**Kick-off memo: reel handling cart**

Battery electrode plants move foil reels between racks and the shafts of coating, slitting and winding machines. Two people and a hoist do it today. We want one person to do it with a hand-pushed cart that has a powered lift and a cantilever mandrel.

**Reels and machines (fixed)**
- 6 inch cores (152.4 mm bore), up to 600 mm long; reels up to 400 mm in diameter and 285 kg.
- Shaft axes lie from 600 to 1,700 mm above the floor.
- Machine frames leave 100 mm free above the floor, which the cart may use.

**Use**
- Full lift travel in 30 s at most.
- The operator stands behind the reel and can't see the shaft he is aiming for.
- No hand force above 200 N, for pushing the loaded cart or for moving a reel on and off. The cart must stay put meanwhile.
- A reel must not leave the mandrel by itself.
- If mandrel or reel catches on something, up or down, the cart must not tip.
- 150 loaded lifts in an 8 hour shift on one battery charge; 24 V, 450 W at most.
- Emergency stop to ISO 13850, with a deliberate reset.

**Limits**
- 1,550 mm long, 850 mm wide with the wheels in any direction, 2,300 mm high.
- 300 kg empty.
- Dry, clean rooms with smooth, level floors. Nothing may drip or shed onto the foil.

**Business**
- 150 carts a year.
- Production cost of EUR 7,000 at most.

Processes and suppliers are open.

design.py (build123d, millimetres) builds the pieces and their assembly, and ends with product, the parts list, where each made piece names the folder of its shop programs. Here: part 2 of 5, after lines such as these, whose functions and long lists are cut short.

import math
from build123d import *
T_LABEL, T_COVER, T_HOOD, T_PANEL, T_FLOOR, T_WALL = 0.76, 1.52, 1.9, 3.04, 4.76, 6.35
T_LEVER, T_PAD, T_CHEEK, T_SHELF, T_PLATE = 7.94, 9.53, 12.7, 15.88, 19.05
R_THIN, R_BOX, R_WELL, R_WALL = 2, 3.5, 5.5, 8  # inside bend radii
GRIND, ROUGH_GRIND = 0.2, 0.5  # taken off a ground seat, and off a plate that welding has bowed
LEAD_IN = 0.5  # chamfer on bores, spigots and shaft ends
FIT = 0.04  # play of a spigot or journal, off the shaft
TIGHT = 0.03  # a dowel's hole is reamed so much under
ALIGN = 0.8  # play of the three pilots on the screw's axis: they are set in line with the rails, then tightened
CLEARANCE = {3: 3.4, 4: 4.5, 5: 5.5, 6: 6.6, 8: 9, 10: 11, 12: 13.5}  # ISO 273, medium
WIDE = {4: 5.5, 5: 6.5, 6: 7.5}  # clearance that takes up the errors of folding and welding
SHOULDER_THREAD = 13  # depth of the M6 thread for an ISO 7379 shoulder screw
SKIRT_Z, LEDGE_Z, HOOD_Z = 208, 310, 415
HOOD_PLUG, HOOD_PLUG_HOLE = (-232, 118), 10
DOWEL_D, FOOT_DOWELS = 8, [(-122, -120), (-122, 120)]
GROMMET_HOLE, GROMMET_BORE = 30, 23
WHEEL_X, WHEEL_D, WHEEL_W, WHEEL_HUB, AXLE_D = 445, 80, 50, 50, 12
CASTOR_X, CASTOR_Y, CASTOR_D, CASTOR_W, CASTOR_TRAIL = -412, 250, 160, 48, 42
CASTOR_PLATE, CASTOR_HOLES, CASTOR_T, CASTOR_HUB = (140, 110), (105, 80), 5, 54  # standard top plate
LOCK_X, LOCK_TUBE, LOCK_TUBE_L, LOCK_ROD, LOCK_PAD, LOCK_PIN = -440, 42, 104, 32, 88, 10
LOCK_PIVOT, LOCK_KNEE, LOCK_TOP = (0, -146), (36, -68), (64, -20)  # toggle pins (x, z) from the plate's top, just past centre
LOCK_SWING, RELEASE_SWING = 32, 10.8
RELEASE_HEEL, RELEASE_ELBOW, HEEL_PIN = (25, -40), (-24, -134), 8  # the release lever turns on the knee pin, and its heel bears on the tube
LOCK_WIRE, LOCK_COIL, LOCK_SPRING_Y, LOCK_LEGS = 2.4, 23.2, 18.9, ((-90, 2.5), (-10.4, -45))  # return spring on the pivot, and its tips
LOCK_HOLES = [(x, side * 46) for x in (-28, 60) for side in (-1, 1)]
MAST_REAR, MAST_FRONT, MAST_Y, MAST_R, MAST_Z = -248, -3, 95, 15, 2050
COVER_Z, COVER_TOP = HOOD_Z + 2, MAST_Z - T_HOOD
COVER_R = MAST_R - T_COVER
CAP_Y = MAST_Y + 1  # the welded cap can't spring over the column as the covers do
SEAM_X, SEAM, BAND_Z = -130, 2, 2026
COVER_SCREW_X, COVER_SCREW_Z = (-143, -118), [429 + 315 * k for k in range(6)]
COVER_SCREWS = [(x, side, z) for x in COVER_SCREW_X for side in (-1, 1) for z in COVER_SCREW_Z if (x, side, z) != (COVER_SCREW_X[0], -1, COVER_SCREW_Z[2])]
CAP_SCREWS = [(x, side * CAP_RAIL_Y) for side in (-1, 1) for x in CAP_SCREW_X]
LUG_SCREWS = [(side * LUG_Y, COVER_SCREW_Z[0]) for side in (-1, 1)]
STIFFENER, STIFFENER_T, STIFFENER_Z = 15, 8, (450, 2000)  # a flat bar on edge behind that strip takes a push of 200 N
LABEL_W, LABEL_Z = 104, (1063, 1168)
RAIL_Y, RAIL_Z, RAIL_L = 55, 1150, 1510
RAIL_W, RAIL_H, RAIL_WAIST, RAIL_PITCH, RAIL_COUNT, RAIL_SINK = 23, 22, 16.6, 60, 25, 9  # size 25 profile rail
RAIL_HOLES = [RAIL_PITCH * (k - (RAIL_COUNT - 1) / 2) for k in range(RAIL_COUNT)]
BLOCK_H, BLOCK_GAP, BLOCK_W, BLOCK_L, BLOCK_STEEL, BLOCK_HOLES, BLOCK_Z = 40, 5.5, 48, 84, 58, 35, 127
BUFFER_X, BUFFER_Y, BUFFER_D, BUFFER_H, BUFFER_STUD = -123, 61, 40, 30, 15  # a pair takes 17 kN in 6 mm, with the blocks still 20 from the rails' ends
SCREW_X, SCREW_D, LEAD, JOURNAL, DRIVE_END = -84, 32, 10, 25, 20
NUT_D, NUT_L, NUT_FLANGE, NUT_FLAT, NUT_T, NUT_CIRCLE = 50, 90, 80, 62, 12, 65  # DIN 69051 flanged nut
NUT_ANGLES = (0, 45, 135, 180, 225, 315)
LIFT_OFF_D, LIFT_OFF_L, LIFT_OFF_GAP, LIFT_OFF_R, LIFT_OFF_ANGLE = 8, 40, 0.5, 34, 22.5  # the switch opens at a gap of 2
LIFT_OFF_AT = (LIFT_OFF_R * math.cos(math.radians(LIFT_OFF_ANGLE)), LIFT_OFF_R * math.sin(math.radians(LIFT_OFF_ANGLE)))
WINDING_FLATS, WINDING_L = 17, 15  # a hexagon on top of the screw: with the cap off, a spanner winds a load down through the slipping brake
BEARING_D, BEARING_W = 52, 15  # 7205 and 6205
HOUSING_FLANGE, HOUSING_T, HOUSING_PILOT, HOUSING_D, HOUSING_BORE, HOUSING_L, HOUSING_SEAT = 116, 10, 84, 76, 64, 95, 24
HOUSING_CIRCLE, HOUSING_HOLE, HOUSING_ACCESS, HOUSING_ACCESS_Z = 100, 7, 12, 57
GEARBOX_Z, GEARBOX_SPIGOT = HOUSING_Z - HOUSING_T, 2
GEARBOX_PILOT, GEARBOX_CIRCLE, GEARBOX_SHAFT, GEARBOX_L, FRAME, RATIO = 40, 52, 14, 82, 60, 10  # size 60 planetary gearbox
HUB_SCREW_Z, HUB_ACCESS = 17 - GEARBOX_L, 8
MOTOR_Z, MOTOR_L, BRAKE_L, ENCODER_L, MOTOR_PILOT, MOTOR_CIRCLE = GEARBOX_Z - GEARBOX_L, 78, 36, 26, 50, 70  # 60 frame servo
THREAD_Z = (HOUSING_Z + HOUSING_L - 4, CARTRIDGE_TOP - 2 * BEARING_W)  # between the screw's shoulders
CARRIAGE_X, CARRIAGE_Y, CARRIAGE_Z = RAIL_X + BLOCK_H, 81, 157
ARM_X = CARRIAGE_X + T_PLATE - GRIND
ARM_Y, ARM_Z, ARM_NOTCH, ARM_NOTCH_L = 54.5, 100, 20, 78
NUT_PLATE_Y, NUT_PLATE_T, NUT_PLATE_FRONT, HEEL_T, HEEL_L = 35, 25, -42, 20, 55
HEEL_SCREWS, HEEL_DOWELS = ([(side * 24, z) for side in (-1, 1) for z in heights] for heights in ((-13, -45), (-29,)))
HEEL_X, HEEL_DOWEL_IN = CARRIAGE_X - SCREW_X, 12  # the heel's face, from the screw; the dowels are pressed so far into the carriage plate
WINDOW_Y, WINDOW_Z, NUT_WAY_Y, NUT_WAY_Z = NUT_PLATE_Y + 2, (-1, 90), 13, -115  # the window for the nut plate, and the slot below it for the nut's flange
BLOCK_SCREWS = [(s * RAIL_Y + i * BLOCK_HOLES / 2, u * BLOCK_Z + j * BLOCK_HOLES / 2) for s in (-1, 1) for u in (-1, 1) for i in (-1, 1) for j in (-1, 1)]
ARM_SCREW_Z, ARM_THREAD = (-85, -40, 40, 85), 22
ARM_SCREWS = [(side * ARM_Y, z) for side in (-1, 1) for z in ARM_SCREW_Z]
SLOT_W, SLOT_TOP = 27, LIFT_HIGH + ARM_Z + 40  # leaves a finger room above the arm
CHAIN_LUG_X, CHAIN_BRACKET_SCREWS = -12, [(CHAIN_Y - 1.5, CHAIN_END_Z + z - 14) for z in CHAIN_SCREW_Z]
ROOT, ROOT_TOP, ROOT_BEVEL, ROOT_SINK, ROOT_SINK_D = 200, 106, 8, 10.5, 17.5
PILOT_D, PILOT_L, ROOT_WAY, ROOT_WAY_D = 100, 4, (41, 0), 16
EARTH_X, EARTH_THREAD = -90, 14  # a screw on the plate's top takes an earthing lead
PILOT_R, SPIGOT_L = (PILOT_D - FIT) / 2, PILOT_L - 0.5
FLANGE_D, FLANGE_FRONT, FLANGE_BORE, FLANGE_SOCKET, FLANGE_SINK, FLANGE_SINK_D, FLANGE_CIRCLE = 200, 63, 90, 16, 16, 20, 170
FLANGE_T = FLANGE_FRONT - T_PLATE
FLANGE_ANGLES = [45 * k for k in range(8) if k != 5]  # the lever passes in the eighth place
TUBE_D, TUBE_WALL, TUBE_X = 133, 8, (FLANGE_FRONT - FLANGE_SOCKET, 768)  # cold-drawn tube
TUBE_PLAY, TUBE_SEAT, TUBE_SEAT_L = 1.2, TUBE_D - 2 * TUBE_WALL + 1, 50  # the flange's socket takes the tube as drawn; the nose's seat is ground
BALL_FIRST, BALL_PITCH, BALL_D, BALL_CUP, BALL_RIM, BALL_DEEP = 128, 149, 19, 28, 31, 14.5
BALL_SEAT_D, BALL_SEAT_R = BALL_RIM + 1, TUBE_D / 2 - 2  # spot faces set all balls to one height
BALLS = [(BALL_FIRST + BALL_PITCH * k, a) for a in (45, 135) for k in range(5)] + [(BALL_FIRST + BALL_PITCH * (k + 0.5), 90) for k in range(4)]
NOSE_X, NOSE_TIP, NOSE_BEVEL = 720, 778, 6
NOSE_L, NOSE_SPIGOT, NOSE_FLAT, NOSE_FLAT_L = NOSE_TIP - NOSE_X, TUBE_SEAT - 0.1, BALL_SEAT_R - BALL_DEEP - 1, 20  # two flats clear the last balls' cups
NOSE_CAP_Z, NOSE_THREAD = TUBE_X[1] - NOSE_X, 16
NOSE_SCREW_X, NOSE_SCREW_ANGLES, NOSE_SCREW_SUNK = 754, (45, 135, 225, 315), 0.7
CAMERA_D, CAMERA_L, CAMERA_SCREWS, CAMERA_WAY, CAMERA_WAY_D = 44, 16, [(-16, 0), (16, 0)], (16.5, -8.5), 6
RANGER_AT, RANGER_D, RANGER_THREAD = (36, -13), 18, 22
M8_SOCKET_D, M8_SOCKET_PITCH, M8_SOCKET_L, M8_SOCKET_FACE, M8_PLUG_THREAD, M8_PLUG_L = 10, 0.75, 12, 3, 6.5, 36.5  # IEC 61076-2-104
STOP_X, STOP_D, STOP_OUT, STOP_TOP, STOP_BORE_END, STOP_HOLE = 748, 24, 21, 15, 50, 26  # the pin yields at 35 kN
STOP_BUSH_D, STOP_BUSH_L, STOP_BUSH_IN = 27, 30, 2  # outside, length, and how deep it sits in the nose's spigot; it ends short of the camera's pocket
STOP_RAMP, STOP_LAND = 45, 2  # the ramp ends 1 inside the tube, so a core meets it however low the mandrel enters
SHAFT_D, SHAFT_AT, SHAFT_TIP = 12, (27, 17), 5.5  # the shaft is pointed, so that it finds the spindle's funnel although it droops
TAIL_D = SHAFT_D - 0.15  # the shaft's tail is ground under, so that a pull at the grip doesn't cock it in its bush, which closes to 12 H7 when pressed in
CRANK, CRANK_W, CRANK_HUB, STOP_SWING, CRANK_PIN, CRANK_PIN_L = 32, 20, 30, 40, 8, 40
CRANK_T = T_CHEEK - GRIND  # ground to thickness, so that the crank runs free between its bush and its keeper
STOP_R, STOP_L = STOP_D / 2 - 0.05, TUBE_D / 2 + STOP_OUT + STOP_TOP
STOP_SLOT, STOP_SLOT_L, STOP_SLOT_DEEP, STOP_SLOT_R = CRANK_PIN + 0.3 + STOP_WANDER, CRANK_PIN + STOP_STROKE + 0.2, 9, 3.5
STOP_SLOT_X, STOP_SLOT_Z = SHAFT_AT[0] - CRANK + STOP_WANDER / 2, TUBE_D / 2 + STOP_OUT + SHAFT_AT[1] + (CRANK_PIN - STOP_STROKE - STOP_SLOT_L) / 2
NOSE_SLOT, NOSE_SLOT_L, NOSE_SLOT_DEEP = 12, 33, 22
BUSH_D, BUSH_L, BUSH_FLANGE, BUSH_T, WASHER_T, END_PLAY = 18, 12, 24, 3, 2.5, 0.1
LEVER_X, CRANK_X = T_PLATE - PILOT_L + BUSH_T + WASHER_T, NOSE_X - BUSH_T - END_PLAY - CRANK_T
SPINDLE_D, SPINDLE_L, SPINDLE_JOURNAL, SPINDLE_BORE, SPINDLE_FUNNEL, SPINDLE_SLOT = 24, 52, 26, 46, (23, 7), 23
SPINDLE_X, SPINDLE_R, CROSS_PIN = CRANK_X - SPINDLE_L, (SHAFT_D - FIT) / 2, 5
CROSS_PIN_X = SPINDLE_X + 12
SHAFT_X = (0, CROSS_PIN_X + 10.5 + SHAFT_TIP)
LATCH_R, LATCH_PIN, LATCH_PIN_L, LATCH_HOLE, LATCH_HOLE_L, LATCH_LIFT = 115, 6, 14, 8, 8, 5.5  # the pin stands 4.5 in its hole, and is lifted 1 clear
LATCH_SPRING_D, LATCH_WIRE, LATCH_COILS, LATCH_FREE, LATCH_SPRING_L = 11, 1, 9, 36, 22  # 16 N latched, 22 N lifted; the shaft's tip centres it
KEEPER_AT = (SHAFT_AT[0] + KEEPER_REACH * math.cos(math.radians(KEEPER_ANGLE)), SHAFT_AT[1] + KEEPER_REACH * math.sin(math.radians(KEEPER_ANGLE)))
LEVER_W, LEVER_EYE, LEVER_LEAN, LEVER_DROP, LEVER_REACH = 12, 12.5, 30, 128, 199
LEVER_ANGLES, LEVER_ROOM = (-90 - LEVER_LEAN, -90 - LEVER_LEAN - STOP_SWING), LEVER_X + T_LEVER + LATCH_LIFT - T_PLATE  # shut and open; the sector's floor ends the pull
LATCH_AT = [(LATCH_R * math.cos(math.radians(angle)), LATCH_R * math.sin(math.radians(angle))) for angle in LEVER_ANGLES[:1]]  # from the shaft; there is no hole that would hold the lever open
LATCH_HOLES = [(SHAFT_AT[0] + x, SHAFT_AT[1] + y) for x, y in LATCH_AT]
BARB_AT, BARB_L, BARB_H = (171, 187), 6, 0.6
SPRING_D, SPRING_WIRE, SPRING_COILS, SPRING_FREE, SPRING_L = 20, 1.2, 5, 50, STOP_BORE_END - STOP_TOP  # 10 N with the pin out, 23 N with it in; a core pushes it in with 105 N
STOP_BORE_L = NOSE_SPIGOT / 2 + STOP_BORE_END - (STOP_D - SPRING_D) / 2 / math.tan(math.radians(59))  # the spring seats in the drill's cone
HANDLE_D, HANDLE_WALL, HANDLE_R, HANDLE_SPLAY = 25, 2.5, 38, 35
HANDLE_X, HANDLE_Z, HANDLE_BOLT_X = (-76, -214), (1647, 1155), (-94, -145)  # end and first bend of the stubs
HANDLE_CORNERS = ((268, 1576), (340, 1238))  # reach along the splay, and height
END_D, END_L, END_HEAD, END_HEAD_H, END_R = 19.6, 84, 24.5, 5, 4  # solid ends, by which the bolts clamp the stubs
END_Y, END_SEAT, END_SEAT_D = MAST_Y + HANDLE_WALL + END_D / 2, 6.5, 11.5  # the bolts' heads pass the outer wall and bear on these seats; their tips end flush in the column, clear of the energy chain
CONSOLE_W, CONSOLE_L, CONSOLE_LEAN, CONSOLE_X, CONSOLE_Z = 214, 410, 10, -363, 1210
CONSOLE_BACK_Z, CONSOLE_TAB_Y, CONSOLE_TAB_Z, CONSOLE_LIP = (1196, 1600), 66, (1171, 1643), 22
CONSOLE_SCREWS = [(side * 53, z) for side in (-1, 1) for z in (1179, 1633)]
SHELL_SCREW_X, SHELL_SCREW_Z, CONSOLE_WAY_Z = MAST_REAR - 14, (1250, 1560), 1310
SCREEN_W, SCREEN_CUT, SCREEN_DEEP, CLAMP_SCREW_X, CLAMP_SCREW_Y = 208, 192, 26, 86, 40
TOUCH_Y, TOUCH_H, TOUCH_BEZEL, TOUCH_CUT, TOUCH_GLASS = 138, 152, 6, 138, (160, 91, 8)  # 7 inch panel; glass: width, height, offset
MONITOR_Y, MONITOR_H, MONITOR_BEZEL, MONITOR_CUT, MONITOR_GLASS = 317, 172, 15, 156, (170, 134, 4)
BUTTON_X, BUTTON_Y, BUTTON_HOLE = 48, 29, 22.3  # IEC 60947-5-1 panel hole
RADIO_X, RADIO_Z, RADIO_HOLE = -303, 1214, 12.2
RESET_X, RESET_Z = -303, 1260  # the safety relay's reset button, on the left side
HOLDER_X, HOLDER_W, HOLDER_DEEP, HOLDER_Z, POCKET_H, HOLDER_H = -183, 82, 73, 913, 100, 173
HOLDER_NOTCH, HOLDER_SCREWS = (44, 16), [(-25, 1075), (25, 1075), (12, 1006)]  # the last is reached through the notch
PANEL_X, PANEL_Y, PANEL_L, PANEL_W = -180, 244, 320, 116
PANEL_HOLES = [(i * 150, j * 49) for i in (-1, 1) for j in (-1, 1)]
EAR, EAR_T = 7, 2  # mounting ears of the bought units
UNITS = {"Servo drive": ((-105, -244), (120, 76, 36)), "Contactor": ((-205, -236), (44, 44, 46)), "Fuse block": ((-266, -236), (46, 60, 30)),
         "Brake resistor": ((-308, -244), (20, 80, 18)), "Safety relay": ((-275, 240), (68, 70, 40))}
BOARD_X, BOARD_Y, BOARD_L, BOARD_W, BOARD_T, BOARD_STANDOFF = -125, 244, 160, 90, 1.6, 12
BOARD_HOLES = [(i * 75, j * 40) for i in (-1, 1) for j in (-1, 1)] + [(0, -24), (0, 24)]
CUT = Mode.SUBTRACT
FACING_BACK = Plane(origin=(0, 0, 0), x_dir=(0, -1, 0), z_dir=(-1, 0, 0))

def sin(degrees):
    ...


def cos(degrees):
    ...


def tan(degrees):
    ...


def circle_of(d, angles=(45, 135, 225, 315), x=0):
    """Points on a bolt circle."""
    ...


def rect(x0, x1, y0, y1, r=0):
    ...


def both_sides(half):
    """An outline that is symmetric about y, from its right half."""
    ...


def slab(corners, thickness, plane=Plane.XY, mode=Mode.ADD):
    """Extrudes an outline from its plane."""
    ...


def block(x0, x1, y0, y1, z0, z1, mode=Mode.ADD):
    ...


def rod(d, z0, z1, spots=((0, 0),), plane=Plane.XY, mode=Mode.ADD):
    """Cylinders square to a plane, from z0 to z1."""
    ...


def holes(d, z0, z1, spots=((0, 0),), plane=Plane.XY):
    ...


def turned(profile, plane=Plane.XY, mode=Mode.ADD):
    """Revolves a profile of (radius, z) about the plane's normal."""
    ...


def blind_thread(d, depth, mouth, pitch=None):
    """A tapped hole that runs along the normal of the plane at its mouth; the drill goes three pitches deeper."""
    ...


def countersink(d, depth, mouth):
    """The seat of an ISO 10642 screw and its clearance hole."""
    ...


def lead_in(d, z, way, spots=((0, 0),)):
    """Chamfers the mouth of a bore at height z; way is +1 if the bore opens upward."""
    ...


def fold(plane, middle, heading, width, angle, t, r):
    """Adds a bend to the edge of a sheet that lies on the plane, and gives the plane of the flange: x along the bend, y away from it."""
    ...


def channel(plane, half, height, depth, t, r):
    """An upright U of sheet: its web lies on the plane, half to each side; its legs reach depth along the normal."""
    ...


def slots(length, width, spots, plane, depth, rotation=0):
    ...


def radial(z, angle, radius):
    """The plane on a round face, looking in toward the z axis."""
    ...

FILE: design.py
def make_gearbox_plate():
    flange, spigot, top, c = HOUSING_FLANGE / 2, (HOUSING_BORE - FIT) / 2, HOUSING_T + GEARBOX_SPIGOT, LEAD_IN
    with BuildPart() as plate:
        turned([(GEARBOX_PILOT / 2 + c, 0), (flange - c, 0), (flange, c), (flange, HOUSING_T), (spigot, HOUSING_T), (spigot, top - c), (spigot - c, top), (GEARBOX_PILOT / 2, top), (GEARBOX_PILOT / 2, c)])
        holes(HOUSING_HOLE, 0, top, circle_of(HOUSING_CIRCLE))
        holes(CLEARANCE[5], 0, top, circle_of(GEARBOX_CIRCLE))
    return plate.part


# ---- Carriage: one weldment


def make_carriage_plate():
    """Its ground face, z = 0, lies on the four blocks."""
    with BuildPart() as plate:
        slab(rect(-CARRIAGE_Y, CARRIAGE_Y, -CARRIAGE_Z, CARRIAGE_Z), T_PLATE - GRIND)
        slab(both_sides([(NUT_WAY_Y, NUT_WAY_Z, 10), (NUT_WAY_Y, WINDOW_Z[0], 2), (WINDOW_Y, WINDOW_Z[0], 2), (WINDOW_Y, WINDOW_Z[1], 15)]), T_PLATE, mode=CUT)
        holes(CLEARANCE[6], 0, T_PLATE, BLOCK_SCREWS)
        holes(4, 0, T_PLATE, CHAIN_BRACKET_SCREWS)
        holes(8, 0, T_PLATE, HEEL_SCREWS)
        holes(DOWEL_D - TIGHT, 0, T_PLATE, HEEL_DOWELS)
    return plate.part


def make_stop_pad():
    """Meets the whole face of a buffer."""
    half = BUFFER_D / 2
    with BuildPart() as pad:
        slab(rect(-half, half, -half, half, 3), T_CHEEK)
    return pad.part


def make_carriage_arm():
    with BuildPart() as arm:
        slab([(ARM_X, -ARM_Z), (0, -ARM_Z), (0, -ARM_NOTCH / 2), (-ARM_NOTCH_L, -ARM_NOTCH / 2, 9), (-ARM_NOTCH_L, ARM_NOTCH / 2, 9), (0, ARM_NOTCH / 2), (0, ARM_Z), (ARM_X, ARM_Z)], T_PLATE)
        for z in ARM_SCREW_Z:
            blind_thread(10, ARM_THREAD, Plane((0, z, T_PLATE / 2), z_dir=(-1, 0, 0)))
    return arm.part


def make_nut_plate():
    """Drawn about the screw's axis, with the nut's seat at z = 0."""
    back, front = HEEL_X - HEEL_T, NUT_PLATE_FRONT - SCREW_X
    with BuildPart() as plate:
        slab([(back, -HEEL_L), (HEEL_X, -HEEL_L), (HEEL_X, 0), (front, 0), (front, NUT_PLATE_T), (back, NUT_PLATE_T)], 2 * NUT_PLATE_Y, Plane.XZ.offset(-NUT_PLATE_Y))
        holes(NUT_D + ALIGN, 0, NUT_PLATE_T)
        lead_in(NUT_D + ALIGN, 0, -1)
        for x, y in circle_of(NUT_CIRCLE, NUT_ANGLES):
            blind_thread(6, SHOULDER_THREAD, Plane((x, y, 0)))
        holes(LIFT_OFF_D, 0, NUT_PLATE_T, [LIFT_OFF_AT])  # M8 x 1
        holes(CLEARANCE[8], back, HEEL_X, HEEL_SCREWS, Plane.YZ)
        holes(DOWEL_D + 0.2, back, HEEL_X, HEEL_DOWELS, Plane.YZ)
    return plate.part


# ---- Mandrel and retaining stop


def make_root_plate():
    half, floor = ROOT / 2, T_PLATE - PILOT_L
    with BuildPart() as plate:
        slab(both_sides([(half - ROOT_BEVEL, -half), (half, ROOT_BEVEL - half), (half, ROOT_TOP, 2)]), T_PLATE)
        holes(PILOT_D, floor, T_PLATE)
        lead_in(PILOT_D, T_PLATE, 1)
        holes(BUSH_D, 0, floor, [SHAFT_AT])
        lead_in(BUSH_D, floor, 1, [SHAFT_AT])
        holes(ROOT_WAY_D, 0, floor, [ROOT_WAY])
        lead_in(ROOT_WAY_D, 0, -1, [ROOT_WAY])
        holes(CLEARANCE[10], 0, T_PLATE, ARM_SCREWS)
        holes(ROOT_SINK_D, T_PLATE - ROOT_SINK, T_PLATE, ARM_SCREWS)
        holes(12, 0, T_PLATE, circle_of(FLANGE_CIRCLE, FLANGE_ANGLES))
        holes(LATCH_HOLE, T_PLATE - LATCH_HOLE_L, T_PLATE, LATCH_HOLES)
        blind_thread(8, EARTH_THREAD, Plane((EARTH_X, ROOT_TOP, T_PLATE / 2), z_dir=(0, -1, 0)))
    return plate.part


def lever_room():
    """The sector behind the flange in which the lever swings; its two walls are the lever's stops."""
    corners = []
    for angle, side in zip(reversed(LEVER_ANGLES), (-1, 1)):
        x, y = SHAFT_AT[0] + (LEVER_W / 2 + 0.05) * cos(angle + side * 90), SHAFT_AT[1] + (LEVER_W / 2 + 0.05) * sin(angle + side * 90)
        corners += [(x + far * cos(angle), y + far * sin(angle)) for far in (55, 150)[::-side]]
    return corners


def make_mandrel_flange():
    rim, socket, floor, c = FLANGE_D / 2, (TUBE_D + TUBE_PLAY) / 2, FLANGE_T - FLANGE_SOCKET, LEAD_IN
    bolts = circle_of(FLANGE_CIRCLE, FLANGE_ANGLES)
    with BuildPart() as flange:
        turned([(FLANGE_BORE / 2, -SPIGOT_L), (PILOT_R - c, -SPIGOT_L), (PILOT_R, c - SPIGOT_L), (PILOT_R, 0), (rim - 1, 0), (rim, 1), (rim, FLANGE_T - 1), (rim - 1, FLANGE_T),
                (socket + c, FLANGE_T), (socket, FLANGE_T - c), (socket, floor), (FLANGE_BORE / 2, floor)])
        slab(lever_room(), LEVER_ROOM + SPIGOT_L, Plane.XY.offset(-SPIGOT_L), CUT)
        holes(CLEARANCE[12], 0, FLANGE_T, bolts)
        holes(FLANGE_SINK_D, FLANGE_T - FLANGE_SINK, FLANGE_T, bolts)
    return flange.part


def make_mandrel_tube():
    start, radius, length = TUBE_X[0], TUBE_D / 2, TUBE_X[1] - TUBE_X[0]
    with BuildPart() as tube:
        turned(rect(radius - TUBE_WALL, radius, 0, length))
        holes(TUBE_SEAT, length - TUBE_SEAT_L, length)
        for x, angle in BALLS:
            holes(BALL_SEAT_D, -TUBE_WALL, 0, plane=radial(x - start, angle, BALL_SEAT_R))
            holes(BALL_CUP, 0, 2 * TUBE_WALL, plane=radial(x - start, angle, BALL_SEAT_R))
        slots(2 * (TUBE_X[1] - STOP_X) + STOP_HOLE, STOP_HOLE, [(0, 0)], radial(length, 270, radius), 2 * TUBE_WALL)  # open, so that the nose comes out with its pin
        for angle in NOSE_SCREW_ANGLES:
            countersink(8, 2 * TUBE_WALL, radial(NOSE_SCREW_X - start, angle, radius - NOSE_SCREW_SUNK))
    return tube.part


def make_nose():
    spigot, rim, floor = NOSE_SPIGOT / 2, TUBE_D / 2, NOSE_L - CAMERA_L
    with BuildPart() as nose:
        turned([(0, 0), (spigot - 1, 0), (spigot, 1), (spigot, NOSE_CAP_Z), (rim, NOSE_CAP_Z), (rim, NOSE_L - NOSE_BEVEL), (rim - NOSE_BEVEL, NOSE_L), (0, NOSE_L)])
        for angle in (45, 135):
            slab(rect(0, NOSE_FLAT_L, -rim, rim), spigot - NOSE_FLAT, radial(0, angle, spigot), CUT)
        holes(CAMERA_D + 0.4, floor, NOSE_L)
        for x, y in CAMERA_SCREWS:
            blind_thread(3, 8, Plane((x, y, floor), z_dir=(0, 0, -1)))
        holes(CAMERA_WAY_D, 0, floor, [CAMERA_WAY])
        blind_thread(M8_SOCKET_D, M8_SOCKET_L + 1, Plane((*CAMERA_WAY, 0)), M8_SOCKET_PITCH)
        holes(RANGER_D - 1, 0, NOSE_L, [RANGER_AT])
        holes(RANGER_D, NOSE_L - RANGER_THREAD, NOSE_L, [RANGER_AT])  # M18 x 1
        holes(BUSH_D, 0, BUSH_L, [SHAFT_AT])
        lead_in(BUSH_D, 0, -1, [SHAFT_AT])
        blind_thread(6, SHOULDER_THREAD, Plane((*KEEPER_AT, 0)))
        slots(NOSE_SLOT_L, NOSE_SLOT, [(STOP_SLOT_X, SHAFT_AT[1])], Plane.XY, NOSE_SLOT_DEEP, 90)  # for the crank pin
        turned([(0, -1), (STOP_D / 2, -1), (STOP_D / 2, STOP_BORE_L), (0, STOP_BORE_L + STOP_D / 2 / tan(59))], radial(STOP_X - NOSE_X, 270, spigot), CUT)
        holes(STOP_BUSH_D, -1, STOP_BUSH_IN + STOP_BUSH_L, plane=radial(STOP_X - NOSE_X, 270, spigot))
        for angle in NOSE_SCREW_ANGLES:
            blind_thread(8, NOSE_THREAD, radial(NOSE_SCREW_X - NOSE_X, angle, spigot))
    return nose.part


def make_stop_pin():
    foot = STOP_LAND - STOP_D / 2
    with BuildPart() as pin:
        turned([(0, 0), (STOP_R - 1, 0), (STOP_R, 1), (STOP_R, STOP_L - LEAD_IN), (STOP_R - LEAD_IN, STOP_L), (0, STOP_L)])
        slab([(foot, 0), (STOP_D, 0), (STOP_D, (STOP_D - foot) * tan(STOP_RAMP))], 2 * STOP_D, Plane.XZ.offset(-STOP_D), CUT)
        slab(rect(-STOP_SLOT / 2, STOP_SLOT / 2, -STOP_SLOT_L / 2, STOP_SLOT_L / 2, STOP_SLOT_R), STOP_SLOT_DEEP, Plane((-STOP_D / 2, STOP_SLOT_X, STOP_SLOT_Z), (0, 1, 0), (1, 0, 0)), CUT)
    return pin.part


def make_stop_spring():
    with BuildPart() as spring:
        turned(rect(SPRING_D / 2 - SPRING_WIRE, SPRING_D / 2, 0, SPRING_L))
    return spring.part


def make_latch_spring():
    with BuildPart() as spring:
        turned(rect(LATCH_SPRING_D / 2 - LATCH_WIRE, LATCH_SPRING_D / 2, 0, LATCH_SPRING_L))
    return spring.part


def make_stop_shaft():
    with BuildPart() as shaft:  # ground bar, f7; its play is drawn in the bushes
        rod(SHAFT_D, 0, SHAFT_X[1] - SHAFT_X[0])
        chamfer(shaft.edges().filter_by(GeomType.CIRCLE), SHAFT_TIP)
        turned(rect(TAIL_D / 2, SHAFT_D, 0, LEVER_X - SHAFT_X[0]), mode=CUT)
        holes(CROSS_PIN - TIGHT, -SHAFT_D, SHAFT_D, [(0, CROSS_PIN_X - SHAFT_X[0])], Plane.YZ)
    return shaft.part


def make_crank_spindle():
    """Its mouth is at z = 0; the funnel finds the shaft's tip as the nose goes on."""
    outer, bore, (mouth, funnel), end, slot = SPINDLE_D / 2, SHAFT_D / 2 + 0.1, SPINDLE_FUNNEL, SPINDLE_L + SPINDLE_JOURNAL, CROSS_PIN / 2 + 0.1
    with BuildPart() as spindle:
        turned([(mouth / 2, 0), (outer, 0), (outer, SPINDLE_L), (SPINDLE_R, SPINDLE_L), (SPINDLE_R, end - LEAD_IN), (SPINDLE_R - LEAD_IN, end), (0, end),
                (0, SPINDLE_BORE), (bore, SPINDLE_BORE), (bore, funnel)])
        block(-SPINDLE_D, SPINDLE_D, -slot, slot, 0, SPINDLE_SLOT, CUT)
    return spindle.part


def make_stop_lever():
    half, lean = LEVER_W / 2, tan(LEVER_LEAN)
    wide = half / cos(LEVER_LEAN)
    upper, lower = LEVER_DROP - half, LEVER_DROP + half
    barbs = [corner for x in BARB_AT for corner in ((-x, 0), (-x - BARB_H, BARB_H), (-x - BARB_L, 0))]  # keep the grip on
    with BuildPart() as lever:
        slab([(-wide, 0), (-wide - upper * lean, -upper, 4), *((x, h - upper) for x, h in barbs), (-LEVER_REACH, -upper, 2),
              (-LEVER_REACH, -lower, 2), *((x, -h - lower) for x, h in reversed(barbs)), (wide - lower * lean, -lower, 12), (wide, 0)], T_LEVER)
        rod(2 * LEVER_EYE, 0, T_LEVER)
        holes(SHAFT_D + 0.2, 0, T_LEVER)
        holes(LATCH_PIN - TIGHT, 0, T_LEVER, LATCH_AT[:1])
    return lever.part


def make_stop_crank():
    with BuildPart() as crank:
        with BuildSketch():
            with Locations((CRANK / 2, 0)):
                SlotCenterToCenter(CRANK, CRANK_W)
            Circle(CRANK_HUB / 2)
        extrude(amount=CRANK_T)
        holes(SHAFT_D + 0.2, 0, CRANK_T)
        holes(CRANK_PIN - TIGHT, 0, CRANK_T, [(CRANK, 0)])
    return crank.part


# ---- Mast covers, each drawn with its lower edge at z = 0; their long sides spring over the column


def cover_holes(k):
    """Screw holes in the sides of the rear (0) or front (1) cover."""
    for side in (-1, 1):
        holes(WIDE[5], 0, -side * MAST_Y, [(x, z - COVER_Z) for x, s, z in COVER_SCREWS if (x, s) == (COVER_SCREW_X[k], side)], Plane.XZ)
    holes(WIDE[6], -MAST_Y, MAST_Y, [(HANDLE_BOLT_X[1 - k], z - COVER_Z) for z in HANDLE_Z], Plane.XZ)


def make_rear_cover():
    web, holder = Plane.YZ.offset(MAST_REAR), [(HOLDER_X + x, z - COVER_Z) for x, z in HOLDER_SCREWS]
    with BuildPart() as cover:
        channel(web, MAST_Y, COVER_TOP - COVER_Z, SEAM_X - SEAM / 2 - MAST_REAR, T_COVER, COVER_R)
        cover_holes(0)
        holes(6.4, 0, T_COVER, [(y, z - COVER_Z) for y, z in CONSOLE_SCREWS], web)  # M5 clinch nuts
        holes(GROMMET_HOLE, 0, T_COVER, [(0, CONSOLE_WAY_Z - COVER_Z)], web)
        holes(5.4, 0, MAST_Y, holder[:1], Plane.XZ)  # M4 clinch nut
        holes(WIDE[4], 0, MAST_Y, holder[1:], Plane.XZ)
    return cover.part


def make_front_cover():
    """Its slots are open below: with the carriage down, it lifts 300 and comes off, and the mandrel stays on."""
    web = FACING_BACK.offset(-MAST_FRONT)
    with BuildPart() as cover:
        channel(web, MAST_Y, BAND_Z - SEAM - 1 - COVER_Z, MAST_FRONT - SEAM_X - SEAM / 2, T_COVER, COVER_R)
        cover_holes(1)
        for y in (-ARM_Y, ARM_Y):  # the carriage's arms run here
            slab(rect(y - SLOT_W / 2, y + SLOT_W / 2, -SLOT_W, SLOT_TOP - COVER_Z, 4), T_COVER, web, CUT)
        holes(WIDE[5], 0, T_COVER, [(y, z - COVER_Z) for y, z in LUG_SCREWS], web)
    return cover.part


def make_cover_stiffener():
    with BuildPart() as bar:
        slab(rect(-STIFFENER / 2, STIFFENER / 2, -STIFFENER_T / 2, STIFFENER_T / 2), STIFFENER_Z[1] - STIFFENER_Z[0])
    return bar.part


def make_cap_band():
    with BuildPart() as band:
        channel(FACING_BACK.offset(-MAST_FRONT), CAP_Y, COVER_TOP - BAND_Z, MAST_FRONT - SEAM_X + SEAM / 2 - 0.1, T_COVER, COVER_R)
    return band.part


def make_cap_lid():
    with BuildPart() as lid:
        slab(rect(MAST_REAR, MAST_FRONT, -CAP_Y, CAP_Y, MAST_R), T_HOOD)
        holes(WIDE[5], 0, T_HOOD, CAP_SCREWS)
    return lid.part


def make_warning_plate():
    with BuildPart() as plate:
        slab(rect(-LABEL_W / 2, LABEL_W / 2, 0, LABEL_Z[1] - LABEL_Z[0], 12), T_LABEL)
    return plate.part


# ---- Handles


def handle_path(side):
    """Corners of the tube's centre line, from the end of the lower stub."""
    bend, top = HANDLE_X[1] - HANDLE_X[0], HANDLE_Z[0] - HANDLE_Z[1]
    loop = [(bend - reach * cos(HANDLE_SPLAY), side * reach * sin(HANDLE_SPLAY), z - HANDLE_Z[1]) for reach, z in reversed(HANDLE_CORNERS)]
    return [(0, 0, 0), (bend, 0, 0), *loop, (bend, 0, top), (0, 0, top)]


def make_left_handle():
    bolts = [(x - HANDLE_X[0], z - HANDLE_Z[1]) for x in HANDLE_BOLT_X for z in HANDLE_Z]
    with BuildPart() as handle:
        with BuildLine():
            FilletPolyline(handle_path(1), radius=HANDLE_R)
        with BuildSketch(Plane.YZ):
            Circle(HANDLE_D / 2)
            Circle(HANDLE_D / 2 - HANDLE_WALL, mode=CUT)
        sweep()
        holes(CLEARANCE[6], 0, HANDLE_D, bolts, Plane.XZ)
        holes(END_SEAT_D, -HANDLE_D, 0, bolts, Plane.XZ)
    return handle.part


def make_right_handle():
    with BuildPart() as handle:
        add(make_left_handle())
        mirror(about=Plane.XZ, mode=Mode.REPLACE)
    return handle.part


def make_handle_end():
    """Its shoulder is at z = 0, and its seats look toward +x."""
    bolts = [(0, x - HANDLE_X[0]) for x in HANDLE_BOLT_X]
    with BuildPart() as end:
        turned([(0, -END_L), (END_D / 2 - 1, -END_L), (END_D / 2, 1 - END_L), (END_D / 2, 0), (END_HEAD / 2, 0), (END_HEAD / 2, END_HEAD_H, END_R), (0, END_HEAD_H)])
        holes(CLEARANCE[6], -END_D, END_D, bolts, Plane.YZ)
        holes(END_SEAT_D, END_SEAT, END_D, bolts, Plane.YZ)
    return end.part


# ---- Console

CONSOLE = Plane((CONSOLE_X, 0, CONSOLE_Z), (0, -1, 0), (-cos(CONSOLE_LEAN), 0, sin(CONSOLE_LEAN)))

SHELL_EDGE = MAST_REAR - T_COVER - 0.6  # x of the shell's open side


def shell_depth(y):
    return (SHELL_EDGE - CONSOLE_X - y * sin(CONSOLE_LEAN)) / cos(CONSOLE_LEAN)


def make_console_shell():
    back, face = R_THIN + T_COVER, Plane.XY.offset(-T_COVER)
    half, low, high = CONSOLE_W / 2 - back, back, CONSOLE_L - back
    middle, long, ear = CONSOLE_L / 2, CONSOLE_L - 2 * back, R_THIN - 0.45  # the ends reach into the corners
    with BuildPart() as shell:
        slab(rect(-half, half, low, high), T_COVER, face)
        for y, edge, heading in ((low, T_COVER, -90), (high, CONSOLE_L, 90)):
            end, deep = fold(face, (0, y), heading, 2 * half, -90, T_COVER, R_THIN), shell_depth(edge) - back
            slab(both_sides([(half, 0), (half + ear, 2), (half + ear, deep)]), T_COVER, end)
        for side in (-1, 1):
            wall = fold(face, (side * half, middle), 90 - side * 90, long, -90, T_COVER, R_THIN)
            corners = [(-long / 2, 0), (-middle, 4), (-middle, shell_depth(0) - back), (middle, shell_depth(CONSOLE_L) - back), (middle, 4), (long / 2, 0)]
            slab([(-side * s, d) for s, d in corners], T_COVER, wall)
        for y, cut in ((TOUCH_Y, TOUCH_CUT), (MONITOR_Y, MONITOR_CUT)):
            slab(rect(-SCREEN_CUT / 2, SCREEN_CUT / 2, y - cut / 2, y + cut / 2, 1), T_COVER, face, CUT)
        holes(BUTTON_HOLE, 0, T_COVER, [(-BUTTON_X, BUTTON_Y), (BUTTON_X, BUTTON_Y)], face)
        screws = [CONSOLE.to_local_coords(Vector(SHELL_SCREW_X, 0, z)) for z in SHELL_SCREW_Z]
        holes(CLEARANCE[4], -CONSOLE_W, CONSOLE_W, [(p.Y, p.Z) for p in screws], Plane.YZ)
        radio, reset = (CONSOLE.to_local_coords(Vector(x, 0, z)) for x, z in ((RADIO_X, RADIO_Z), (RESET_X, RESET_Z)))
        holes(RADIO_HOLE, 0, CONSOLE_W, [(radio.Y, radio.Z)], Plane.YZ)
        holes(BUTTON_HOLE, -CONSOLE_W, 0, [(reset.Y, reset.Z)], Plane.YZ)
    return shell.part


def make_console_back():
    """Lies on z = 0, with y up from its lower tab."""
    back, base = R_THIN + T_COVER, CONSOLE_TAB_Z[0]
    half, low, high, top = CONSOLE_W / 2 - T_COVER - back, CONSOLE_BACK_Z[0] - base, CONSOLE_BACK_Z[1] - base, CONSOLE_TAB_Z[1] - base
    with BuildPart() as plate:
        slab(both_sides([(CONSOLE_TAB_Y, 0, 5), (CONSOLE_TAB_Y, low, 2), (half, low), (half, high), (CONSOLE_TAB_Y, high, 2), (CONSOLE_TAB_Y, top, 5)]), T_COVER)
        for side in (-1, 1):
            lip = fold(Plane.XY, (side * half, (low + high) / 2), 90 - side * 90, high - low, 90, T_COVER, R_THIN)
            slab(rect((low - high) / 2, (high - low) / 2, 0, CONSOLE_LIP - back), T_COVER, lip)
        holes(CLEARANCE[5], 0, T_COVER, [(y, z - base) for y, z in CONSOLE_SCREWS])
        holes(GROMMET_HOLE + 10, 0, T_COVER, [(0, CONSOLE_WAY_Z - base)])
        holes(5.4, -CONSOLE_W, CONSOLE_W, [(z - base, MAST_REAR - SHELL_SCREW_X) for z in SHELL_SCREW_Z], Plane.YZ)  # M4 clinch nuts
    return plate.part


# ---- Pendant holder, drawn with its back on y = 0 and its underside on z = 0


def make_holder_back():
    back, half = R_THIN + T_COVER, HOLDER_W / 2
    with BuildPart() as holder:
        slab([(-half, back), (half, back), (half, HOLDER_H, 3), (-half, HOLDER_H, 3)], T_COVER, Plane.XZ)
        floor = fold(Plane.XZ, (0, back), -90, HOLDER_W, 90, T_COVER, R_THIN)
        slab([(-half, 0), (half, 0), (half, HOLDER_DEEP - back, back), (-half, HOLDER_DEEP - back, back)], T_COVER, floor)
        holes(WIDE[4], 0, T_COVER, [(x, z - HOLDER_Z) for x, z in HOLDER_SCREWS], Plane.XZ)
    return holder.part


def make_holder_pocket():
    front, high = Plane((0, -HOLDER_DEEP, T_COVER), (-1, 0, 0), (0, 1, 0)), POCKET_H - T_COVER
    with BuildPart() as pocket:
        channel(front, HOLDER_W / 2, high, HOLDER_DEEP - T_COVER, T_COVER, R_THIN)
        slab(rect(-HOLDER_NOTCH[0] / 2, HOLDER_NOTCH[0] / 2, high - HOLDER_NOTCH[1], high + HOLDER_NOTCH[1], 12), T_COVER, front, CUT)  # thumb notch
        block(-HOLDER_W, HOLDER_W, -T_COVER - R_THIN, 0, 0, T_COVER + R_THIN, CUT)  # clears the bend of the back
    return pocket.part


# ---- Electrical plates and board


def ears(name):
    (x, y), (_, width, _) = UNITS[name]
    return [(x, y + side * (width / 2 + EAR)) for side in (-1, 1)]


def electrical_plate(side):
    slab(rect(-PANEL_L / 2, PANEL_L / 2, -PANEL_W / 2, PANEL_W / 2, 6), T_WALL)
    holes(CLEARANCE[5], 0, T_WALL, PANEL_HOLES)
    holes(4, 0, T_WALL, [(x - PANEL_X, y - side * PANEL_Y) for name in UNITS for x, y in ears(name) if y * side > 0])


def make_power_plate():
    with BuildPart() as plate:
        electrical_plate(-1)
    return plate.part


def make_control_plate():
    with BuildPart() as plate:
        electrical_plate(1)
        holes(3, 0, T_WALL, [(BOARD_X - PANEL_X + x, BOARD_Y - PANEL_Y + y) for x, y in BOARD_HOLES])
    return plate.part


def make_control_board():
    with BuildPart() as board:
        slab(rect(-BOARD_L / 2, BOARD_L / 2, -BOARD_W / 2, BOARD_W / 2), BOARD_T)
        holes(3.2, 0, BOARD_T, BOARD_HOLES)
    return board.part


# ---- Standard parts

SOCKET_HEAD = {3: (5.5, 2.5), 4: (7, 3), 5: (8.5, 4), 6: (10, 5), 8: (13, 6), 10: (16, 8), 12: (18, 10)}  # ISO 4762: head, key
BUTTON_HEAD = {3: (5.7, 2), 4: (7.6, 2.5), 5: (9.5, 3), 6: (10.5, 4), 8: (14, 5)}  # ISO 7380: head, key


def hexagon(flats, z0, z1, mode=Mode.ADD):
    slab(circle_of(flats / cos(30), range(0, 360, 60)), z1 - z0, Plane.XY.offset(z0), mode)


def shank(d, length):
    tip = min(0.12 * d, 0.6)
    return [(0, -length), (d / 2 - tip, -length), (d / 2, tip - length)]


def make_cap_screw(d, length):
    head, key = SOCKET_HEAD[d]
    with BuildPart() as screw:
        turned([*shank(d, length), (d / 2, 0), (head / 2, 0), (head / 2, 0.9 * d), (head / 2 - 0.1 * d, d), (0, d)])
        hexagon(key, 0.45 * d, d, CUT)
    return screw.part


def make_button_screw(d, length):
    head, key = BUTTON_HEAD[d]
    with BuildPart() as screw:
        turned([*shank(d, length), (d / 2, 0), (head / 2, 0), (head / 2, 0.1 * d), (0.42 * head, 0.33 * d), (0.65 * key, 0.55 * d), (0, 0.55 * d)])
        hexagon(key, 0.2 * d, d, CUT)
    return screw.part


def make_sunk_screw(d, length):
    with BuildPart() as screw:
        turned([*shank(d, length), (d / 2, -0.62 * d), (1.12 * d, 0), (0, 0)])
        hexagon(BUTTON_HEAD[d][1], -0.45 * d, 0, CUT)
    return screw.part


def make_set_screw(d, length):
    with BuildPart() as screw:
        turned([*shank(d, length), (d / 2, 0), (0, 0)])
        hexagon(d / 2, -0.45 * d, 0, CUT)
    return screw.part


def make_nut(d, flats, high, collar=0):
    with BuildPart() as nut:
        hexagon(flats, 0, high)
        if collar:
            rod(flats - 1, high, high + collar)
        holes(d, 0, high + collar)
    return nut.part


def make_ring(bore, outside, length):
    with BuildPart() as ring:
        turned(rect(bore / 2, outside / 2, 0, length))
    return ring.part


def make_dowel(d, length):
    with BuildPart() as dowel:
        rod(d, 0, length)
        chamfer(dowel.edges().filter_by(GeomType.CIRCLE), 0.1 * d)
    return dowel.part


def make_clinch_nut(d, body, neck):
    with BuildPart() as nut:
        turned([(d / 2, -0.9), (neck / 2, -0.9), (neck / 2, 0), (body / 2, 0), (body / 2, 2), (d / 2, 2)])
    return nut.part


def make_circlip(groove, outside, thickness, mouth):
    with BuildPart() as clip:
        turned(rect(groove / 2, outside / 2, 0, thickness))
        block(0, outside, -mouth / 2, mouth / 2, 0, thickness, CUT)
    return clip.part


HEXAGON_STANDOFF_MALE_M = 3  # both threads, major diameter
HEXAGON_STANDOFF_MALE_PITCH = 0.5  # thread pitch
HEXAGON_STANDOFF_MALE_L = BOARD_STANDOFF  # length of the hexagon, the height that it gives
HEXAGON_STANDOFF_MALE_STUD = 6  # stud length
HEXAGON_STANDOFF_MALE_AF = 5.5  # width across flats
HEXAGON_STANDOFF_MALE_DEPTH = 6  # female thread depth


def make_hexagon_standoff_male_standoff():
    up, down = (Align.CENTER, Align.CENTER, Align.MIN), (Align.CENTER, Align.CENTER, Align.MAX)
    with BuildPart() as standoff:
        Cylinder(0.59 * HEXAGON_STANDOFF_MALE_AF, HEXAGON_STANDOFF_MALE_L, align=up)
        chamfer(standoff.edges().filter_by(GeomType.CIRCLE), 0.08 * HEXAGON_STANDOFF_MALE_AF)  # turned ends, which cut the hexagon's corners
        with BuildSketch():
            RegularPolygon(HEXAGON_STANDOFF_MALE_AF / 2, 6, major_radius=False, rotation=30)
        extrude(amount=HEXAGON_STANDOFF_MALE_L, mode=Mode.INTERSECT)
        with Locations((0, 0, HEXAGON_STANDOFF_MALE_L)):
            Cylinder(HEXAGON_STANDOFF_MALE_M / 2, HEXAGON_STANDOFF_MALE_DEPTH, align=down, mode=Mode.SUBTRACT)  # female thread, at its major diameter
        Cylinder(HEXAGON_STANDOFF_MALE_M / 2 - 0.65 * HEXAGON_STANDOFF_MALE_PITCH, 1.5 * HEXAGON_STANDOFF_MALE_PITCH, align=down)  # undercut
        with Locations((0, 0, -1.5 * HEXAGON_STANDOFF_MALE_PITCH)):
            Cylinder(HEXAGON_STANDOFF_MALE_M / 2, HEXAGON_STANDOFF_MALE_STUD - 1.5 * HEXAGON_STANDOFF_MALE_PITCH, align=down)  # stud
        chamfer(standoff.edges().group_by(Axis.Z)[0], 0.6 * HEXAGON_STANDOFF_MALE_PITCH)
    return standoff.part


def make_grommet(t, back, d=GROMMET_HOLE, way=GROMMET_BORE):
    """For a panel t thick; the lip that snaps through stands out by back."""
    hole, bore, lip = d / 2, way / 2, d / 2 + 2
    with BuildPart() as grommet:
        turned([(bore, -2), (lip, -2), (lip, 0), (hole, 0), (hole, t), (hole + back, t), (hole - 0.5, t + 3), (bore, t + 3)])
    return grommet.part


def make_blanking_plug():
    hole = HOOD_PLUG_HOLE / 2
    with BuildPart() as cap:
        turned([(0, -T_HOOD - 3), (hole - 0.5, -T_HOOD - 3), (hole + 1, -T_HOOD), (hole, -T_HOOD), (hole, 0), (hole + 2, 0), (hole + 2, 6, 4), (0, 6)])
    return cap.part


def make_buffer(d, high, stud, length):
    """A rubber stop with a stud that points to -z."""
    with BuildPart() as buffer:
        turned([*shank(stud, length), (stud / 2, 0), (d / 2, 0), (d / 2, high, 2), (0, high)])
    return buffer.part


def make_bush():
    bore, seat = SHAFT_D / 2 + 0.03, BUSH_D / 2 + 0.02  # s7 outside
    with BuildPart() as bush:
        turned([(bore, BUSH_T - BUSH_L), (BUSH_D / 2 - LEAD_IN, BUSH_T - BUSH_L), (seat, BUSH_T - BUSH_L + LEAD_IN), (seat, 0), (BUSH_FLANGE / 2, 0), (BUSH_FLANGE / 2, BUSH_T), (bore, BUSH_T)])
    return bush.part


def make_outer_ring():
    with BuildPart() as ring:
        turned([(17, 0.5), (22, 0.5), (22, 0), (25.5, 0), (BEARING_D / 2, 0.5), (BEARING_D / 2, BEARING_W - 0.5), (25.5, BEARING_W), (22, BEARING_W), (22, BEARING_W - 0.5), (17, BEARING_W - 0.5),
                (17, 11.1), (20.1, 11.1), (20.1, 3.9), (17, 3.9)])
    return ring.part


def make_inner_ring():
    with BuildPart() as ring:
        turned(rect(JOURNAL / 2, 16.9, 0, BEARING_W))
        turned(rect(16, 20, 4, 11))  # balls and cage
    return ring.part


def make_shaft_nut():
    with BuildPart() as nut:  # KM5
        turned([(JOURNAL / 2, 0), (16, 0), (19, 2), (19, 7), (JOURNAL / 2, 7)])
        with PolarLocations(19, 4):
            Box(4, 5, 14, mode=CUT)
    return nut.part


PARALLEL_KEY_B = 6  # width
PARALLEL_KEY_H = 6  # height
PARALLEL_KEY_L = 20  # length over the round ends
PARALLEL_KEY_CHAMFER = 0.3  # chamfer of the long edges


def make_parallel_key_key():
    with BuildPart() as key:
        with BuildSketch():
            SlotOverall(PARALLEL_KEY_L, PARALLEL_KEY_B)
        extrude(amount=PARALLEL_KEY_H)
        chamfer(key.faces().sort_by(Axis.Z)[0].edges() + key.faces().sort_by(Axis.Z)[-1].edges(), PARALLEL_KEY_CHAMFER)
    return key.part


# ---- Wheels, castors and floor lock, as bought


def make_wheel():
    side = (WHEEL_HUB - WHEEL_W) / 2
    with BuildPart() as wheel:
        turned([(16, 0.5), (21, 0.5), (21, 18), (27, 18), (27, side), (WHEEL_D / 2, side, 3), (WHEEL_D / 2, WHEEL_HUB - side, 3), (27, WHEEL_HUB - side),
                (27, WHEEL_HUB - 18), (21, WHEEL_HUB - 18), (21, WHEEL_HUB - 0.5), (16, WHEEL_HUB - 0.5)])
    return wheel.part


def make_wheel_bearings():
    with BuildPart() as bearings:  # two 6201 and the tube between them
        rod(17, 0, WHEEL_HUB)
        rod(32, 0.8, 10)
        rod(32, WHEEL_HUB - 10, WHEEL_HUB - 0.8)
        holes(AXLE_D + 0.02, 0, WHEEL_HUB)
    return bearings.part


CASTOR_AXLE, CASTOR_CROWN = (CASTOR_TRAIL, CASTOR_D / 2 - SKIRT_Z), -24


def make_castor_plate():
    with BuildPart() as plate:
        slab(rect(-CASTOR_PLATE[0] / 2, CASTOR_PLATE[0] / 2, -CASTOR_PLATE[1] / 2, CASTOR_PLATE[1] / 2, 10), -CASTOR_T)
        with GridLocations(*CASTOR_HOLES, 2, 2):
            Hole(CLEARANCE[10] / 2)
        under = CASTOR_CROWN - CASTOR_T - 0.1
        turned([(0, -CASTOR_T), (34, -CASTOR_T), (41, -14), (8, -14), (8, under), (13, under), (10, under - 4), (0, under - 4)])  # upper race and king pin
    return plate.part


def make_castor_fork():
    x, z = CASTOR_AXLE
    half = CASTOR_HUB / 2
    with BuildPart() as fork:
        turned([(8.1, -14.1), (41, -14.1), (44, CASTOR_CROWN), (44, CASTOR_CROWN - CASTOR_T), (8.1, CASTOR_CROWN - CASTOR_T)])
        for y in (half, -half - CASTOR_T):
            slab([(-30, CASTOR_CROWN - 1), (30, CASTOR_CROWN - 1), (x + 20, z - 17, 14), (x - 15, z - 17, 14)], CASTOR_T, Plane.XZ.offset(y))
        rod(12, -half - CASTOR_T, half + CASTOR_T, [CASTOR_AXLE], Plane.XZ)
        for y in (half + CASTOR_T, -half - CASTOR_T - 6):  # the axle's head and nut
            slab([(x + u, z + v) for u, v in circle_of(20, range(0, 360, 60))], 6, Plane.XZ.offset(y))
    return fork.part


def make_castor_wheel():
    half, rim = CASTOR_W / 2, CASTOR_D / 2
    side = [(6.1, CASTOR_HUB / 2 - 0.2), (15, CASTOR_HUB / 2 - 0.2), (17, half - 3), (rim - 22, half - 3), (rim - 20, half), (rim, half, 9)]
    with BuildPart() as wheel:
        turned([*side, *((p[0], -p[1], *p[2:]) for p in reversed(side))], Plane.XZ)
    return wheel.part


def lock_lift():
    """How far the pad rises when the pedal has swung up."""
    arm = Vector(LOCK_KNEE) - Vector(LOCK_PIVOT)
    knee, link = arm.rotate(Axis.Z, -LOCK_SWING), (Vector(LOCK_TOP) - Vector(LOCK_KNEE)).length
    return LOCK_TOP[1] - math.sqrt(link ** 2 - (knee.X - LOCK_TOP[0]) ** 2) - knee.Y - LOCK_PIVOT[1]


LOCK_LIFT, LOCK_ROD_TOP, LOCK_CHEEK = lock_lift(), -45, 22


def bar(a, b, width, y, thickness):
    """A flat link with round ends between two points (x, z), on both sides of the middle."""
    way = Vector(b) - Vector(a)
    with BuildSketch(Plane.XZ.offset(y), Plane.XZ.offset(-y - thickness)) as sketch:
        with Locations(Vector(a) + way / 2):
            SlotCenterToCenter(way.length, width, math.degrees(math.atan2(way.Y, way.X)))
    extrude(sketch.sketch, thickness)


def make_lock_body():
    with BuildPart() as body:
        slab(rect(-42, 76, -60, 60, 8), -CASTOR_T)
        holes(CLEARANCE[10], -CASTOR_T, 0, LOCK_HOLES)
        rod(LOCK_TUBE, -LOCK_TUBE_L, -CASTOR_T)
        block(LOCK_TUBE / 2 - 3, LOCK_KNEE[0] - LOCK_PIN / 2 - 0.02, -8, 8, LOCK_KNEE[1] - 8, LOCK_KNEE[1] + 8)  # the toggle's stop
        holes(LOCK_ROD + 0.2, -LOCK_TUBE_L, LOCK_ROD_TOP + LOCK_LIFT + 0.02)
        bar((LOCK_TOP[0], -12), LOCK_TOP, 20, LOCK_CHEEK - 1, 5)
        holes(LOCK_PIN + 0.1, -40, 40, [LOCK_TOP], Plane.XZ)
    return body.part


def make_lock_plunger():
    floor, pad = -SKIRT_Z, LOCK_PAD / 2
    with BuildPart() as plunger:
        turned([(0, floor), (pad - 4, floor), (pad - 4, floor + 7), (pad, floor + 7), (pad, floor + 13), (30, floor + 17), (LOCK_ROD / 2, floor + 17),
                (LOCK_ROD / 2, LOCK_ROD_TOP), (0, LOCK_ROD_TOP)])
        rod(LOCK_PIN, -LOCK_CHEEK - 4, LOCK_CHEEK + 4, [LOCK_PIVOT], Plane.XZ)
        rod(18, 0.1 - LOCK_CHEEK, LOCK_CHEEK - 0.1, [LOCK_PIVOT], Plane.XZ)
    return plunger.part


def make_lock_pedal():
    z, wide = LOCK_PIVOT[1], LOCK_CHEEK + 4
    with BuildPart() as pedal:
        bar(LOCK_PIVOT, LOCK_KNEE, 21, LOCK_CHEEK, 4)
        bar(LOCK_PIVOT, (-106, z - 8), 28, LOCK_CHEEK, 4)
        slab([(-78, z + 5), (-78, z + 10), (-124, z + 6), (-158, z - 12), (-156, z - 18), (-122, z)], 2 * wide + 4, Plane.XZ.offset(-wide - 2))  # tread
        rod(LOCK_PIN, -wide - 7, wide + 7, [LOCK_KNEE], Plane.XZ)
        holes(LOCK_PIN + 0.1, -40, 40, [LOCK_PIVOT], Plane.XZ)
    return pedal.part


def make_lock_release():
    """A foot on its tread levers the knee off the tube, back over centre."""
    z, inner = LOCK_PIVOT[1], LOCK_CHEEK + 4.2
    with BuildPart() as release:
        for a, b, width in ((RELEASE_HEEL, LOCK_KNEE, 14), (LOCK_KNEE, RELEASE_ELBOW, 19), (RELEASE_ELBOW, (-78, z + 42), 14)):
            bar(a, b, width, inner, 3)
        slab([(-70, z + 40), (-72, z + 48), (-98, z + 51, 6), (-106, z + 36), (-101, z + 34), (-95, z + 44)], 2 * inner + 2, Plane.XZ.offset(-inner - 1))  # tread
        rod(HEEL_PIN, -inner - 1, inner + 1, [RELEASE_HEEL], Plane.XZ)
        holes(LOCK_PIN + 0.1, -40, 40, [LOCK_KNEE], Plane.XZ)
    return release.part


def make_lock_spring():
    (reach, top), (back, foot) = LOCK_LEGS
    with BuildPart() as spring:
        turned(rect(LOCK_COIL / 2 - LOCK_WIRE, LOCK_COIL / 2, -LOCK_WIRE, LOCK_WIRE), Plane.XZ)
        rod(LOCK_WIRE - 0.1, reach, back, [(1.1, top)], Plane.YZ)  # bears up under the tread
        rod(LOCK_WIRE - 0.1, foot, 0, [(back, -1.1)])  # stands on the pad
    return spring.part


def make_lock_link():
    with BuildPart() as link:
        bar(LOCK_KNEE, LOCK_TOP, 19, LOCK_CHEEK + 7.4, 3)
        rod(LOCK_PIN, -LOCK_CHEEK - 9, LOCK_CHEEK + 9, [LOCK_TOP], Plane.XZ)
        holes(LOCK_PIN + 0.1, -40, 40, [LOCK_KNEE], Plane.XZ)
    return link.part


# ---- Rails, ball screw, gearbox and motor, as bought


def rail_section(play):
    w, n, h = RAIL_W / 2 + play, RAIL_WAIST / 2 + play, RAIL_H
    return both_sides([(w, 0), (w, 0.45 * h), (n, 0.58 * h), (n, 0.68 * h), (w, 0.8 * h), (w, 0.95 * h + play), (w - 0.05 * h, h + play)])


def make_rail():
    with BuildPart() as rail:
        slab(rail_section(0), RAIL_L, Plane.YZ.offset(-RAIL_L / 2))
        with Locations(*[(x, 0, RAIL_H) for x in RAIL_HOLES]):
            CounterBoreHole(3.5, 5.5, RAIL_SINK)
    return rail.part


BLOCK_THREADS = [(i * BLOCK_HOLES / 2, j * BLOCK_HOLES / 2) for i in (-1, 1) for j in (-1, 1)]


def make_rail_block():
    with BuildPart() as runner:
        block(-BLOCK_STEEL / 2, BLOCK_STEEL / 2, -BLOCK_W / 2, BLOCK_W / 2, BLOCK_GAP, BLOCK_H)
        block(-BLOCK_L / 2, BLOCK_L / 2, 0.7 - BLOCK_W / 2, BLOCK_W / 2 - 0.7, BLOCK_GAP, BLOCK_H - 2)  # end caps with wipers
        slab(rail_section(0.05), BLOCK_L, Plane.YZ.offset(-BLOCK_L / 2), CUT)
        holes(6, BLOCK_H - 8, BLOCK_H, BLOCK_THREADS)
    return runner.part


THREAD_L, TOP_JOURNAL, LOW_JOURNAL, DRIVE_END_L = THREAD_Z[1] - THREAD_Z[0], 2 * BEARING_W + 12, 20, 28
KEY_W, KEY_L, KEY_DEEP, KEY_Z = PARALLEL_KEY_B, PARALLEL_KEY_L, 3.5, -LOW_JOURNAL - DRIVE_END_L / 2  # DIN 6885


def make_ball_screw():
    """Its lower shoulder is at z = 0; the ends are machined to order."""
    end, top, c = -LOW_JOURNAL - DRIVE_END_L, THREAD_L + TOP_JOURNAL, LEAD_IN
    with BuildPart() as screw:
        turned([(0, end), (DRIVE_END / 2 - c, end), (DRIVE_END / 2, end + c), (DRIVE_END / 2, -LOW_JOURNAL), (JOURNAL / 2 - c, -LOW_JOURNAL), (JOURNAL / 2, c - LOW_JOURNAL), (JOURNAL / 2, 0),
                (SCREW_D / 2, 0), (SCREW_D / 2, THREAD_L), (JOURNAL / 2, THREAD_L), (JOURNAL / 2, top - c), (JOURNAL / 2 - c, top), (0, top)])
        hexagon(WINDING_FLATS, top, top + WINDING_L)
        turned(rect(11.95, JOURNAL, -BEARING_W - 1.3, -BEARING_W), mode=CUT)  # circlip groove
        slots(KEY_L, KEY_W, [(0, KEY_Z)], Plane.YZ.offset(DRIVE_END / 2), KEY_DEEP, 90)
    return screw.part


def make_ball_nut():
    with BuildPart() as nut:
        rod(NUT_FLANGE, -NUT_T, 0)
        block(-NUT_FLANGE, NUT_FLANGE, -NUT_FLAT / 2, NUT_FLAT / 2, -NUT_T, 0, Mode.INTERSECT)
        holes(CLEARANCE[8], -NUT_T, 0, circle_of(NUT_CIRCLE, NUT_ANGLES))
        rod(NUT_D - FIT, 0, NUT_L - NUT_T)
        chamfer(nut.edges().sort_by(Axis.Z)[-1], 0.8)
        holes(SCREW_D + 0.2, -NUT_T, NUT_L)
        holes(40, -NUT_T, 6 - NUT_T)
    return nut.part


def make_safety_nut():
    with BuildPart() as nut:
        rod(48, -30, 0)
        rod(40.03, 0, 6)
        holes(SCREW_D + 1, -30, 6)
    return nut.part


def square_frame(corner, z0, z1):
    half = FRAME / 2
    slab(both_sides([(half - corner, -half), (half, corner - half), (half, half - corner), (half - corner, half)]), z1 - z0, Plane.XY.offset(z0))


def make_gearbox():
    with BuildPart() as case:
        rod(GEARBOX_PILOT - FIT, 0, 3)
        rod(FRAME, 30 - GEARBOX_L, 0)
        square_frame(3, -GEARBOX_L, 30 - GEARBOX_L)
        turned([(0, 3), (8.55, 3), (8.55, -20), (24, -20), (24, -45), (12.05, -45), (12.05, 4 - GEARBOX_L), (MOTOR_PILOT / 2, 4 - GEARBOX_L), (MOTOR_PILOT / 2, -GEARBOX_L), (0, -GEARBOX_L)], mode=CUT)
        holes(7, 0, FRAME, [(0, HUB_SCREW_Z)], Plane.XZ)  # for the key of the input hub's screw
        holes(5, -10, 0, circle_of(GEARBOX_CIRCLE))
        holes(4, -GEARBOX_L, 12 - GEARBOX_L, circle_of(MOTOR_CIRCLE))
    return case.part


def make_gearbox_output():
    with BuildPart() as output:
        turned([(0, -32), (22, -32), (22, -20.1), (8.5, -20.1), (8.5, 5), (GEARBOX_SHAFT / 2, 5), (GEARBOX_SHAFT / 2, 34.5), (GEARBOX_SHAFT / 2 - LEAD_IN, 35), (0, 35)])
        block(0, 9, -2.5, 2.5, 13, 33)  # key
    return output.part


def make_gearbox_input():
    with BuildPart() as sun:
        turned([(0, -32.1), (5, -32.1), (5, -42), (15, -42), (15, -44.9), (12, -44.9), (12, 5 - GEARBOX_L), (7, 5 - GEARBOX_L), (7, 31 - GEARBOX_L), (0, 31 - GEARBOX_L)])
        block(0, 9.2, -2.5, 2.5, 5 - GEARBOX_L, 31 - GEARBOX_L, CUT)
        holes(4, 0, FRAME, [(0, HUB_SCREW_Z)], Plane.XZ)
    return sun.part


MOTOR_END, MOTOR_PLUG = -MOTOR_L - BRAKE_L - ENCODER_L, 15
MOTOR_PLUGS = {"power": (-9, -1, -40), "encoder": (9, -1, MOTOR_END + 22), "brake": (0, 1, -MOTOR_L - 8)}  # x, side, top


def motor_plug(name):
    x, side, top = MOTOR_PLUGS[name]
    block(x - 7, x + 7, side * (FRAME / 2 - 1), side * (FRAME / 2 + MOTOR_PLUG), top - 18, top)
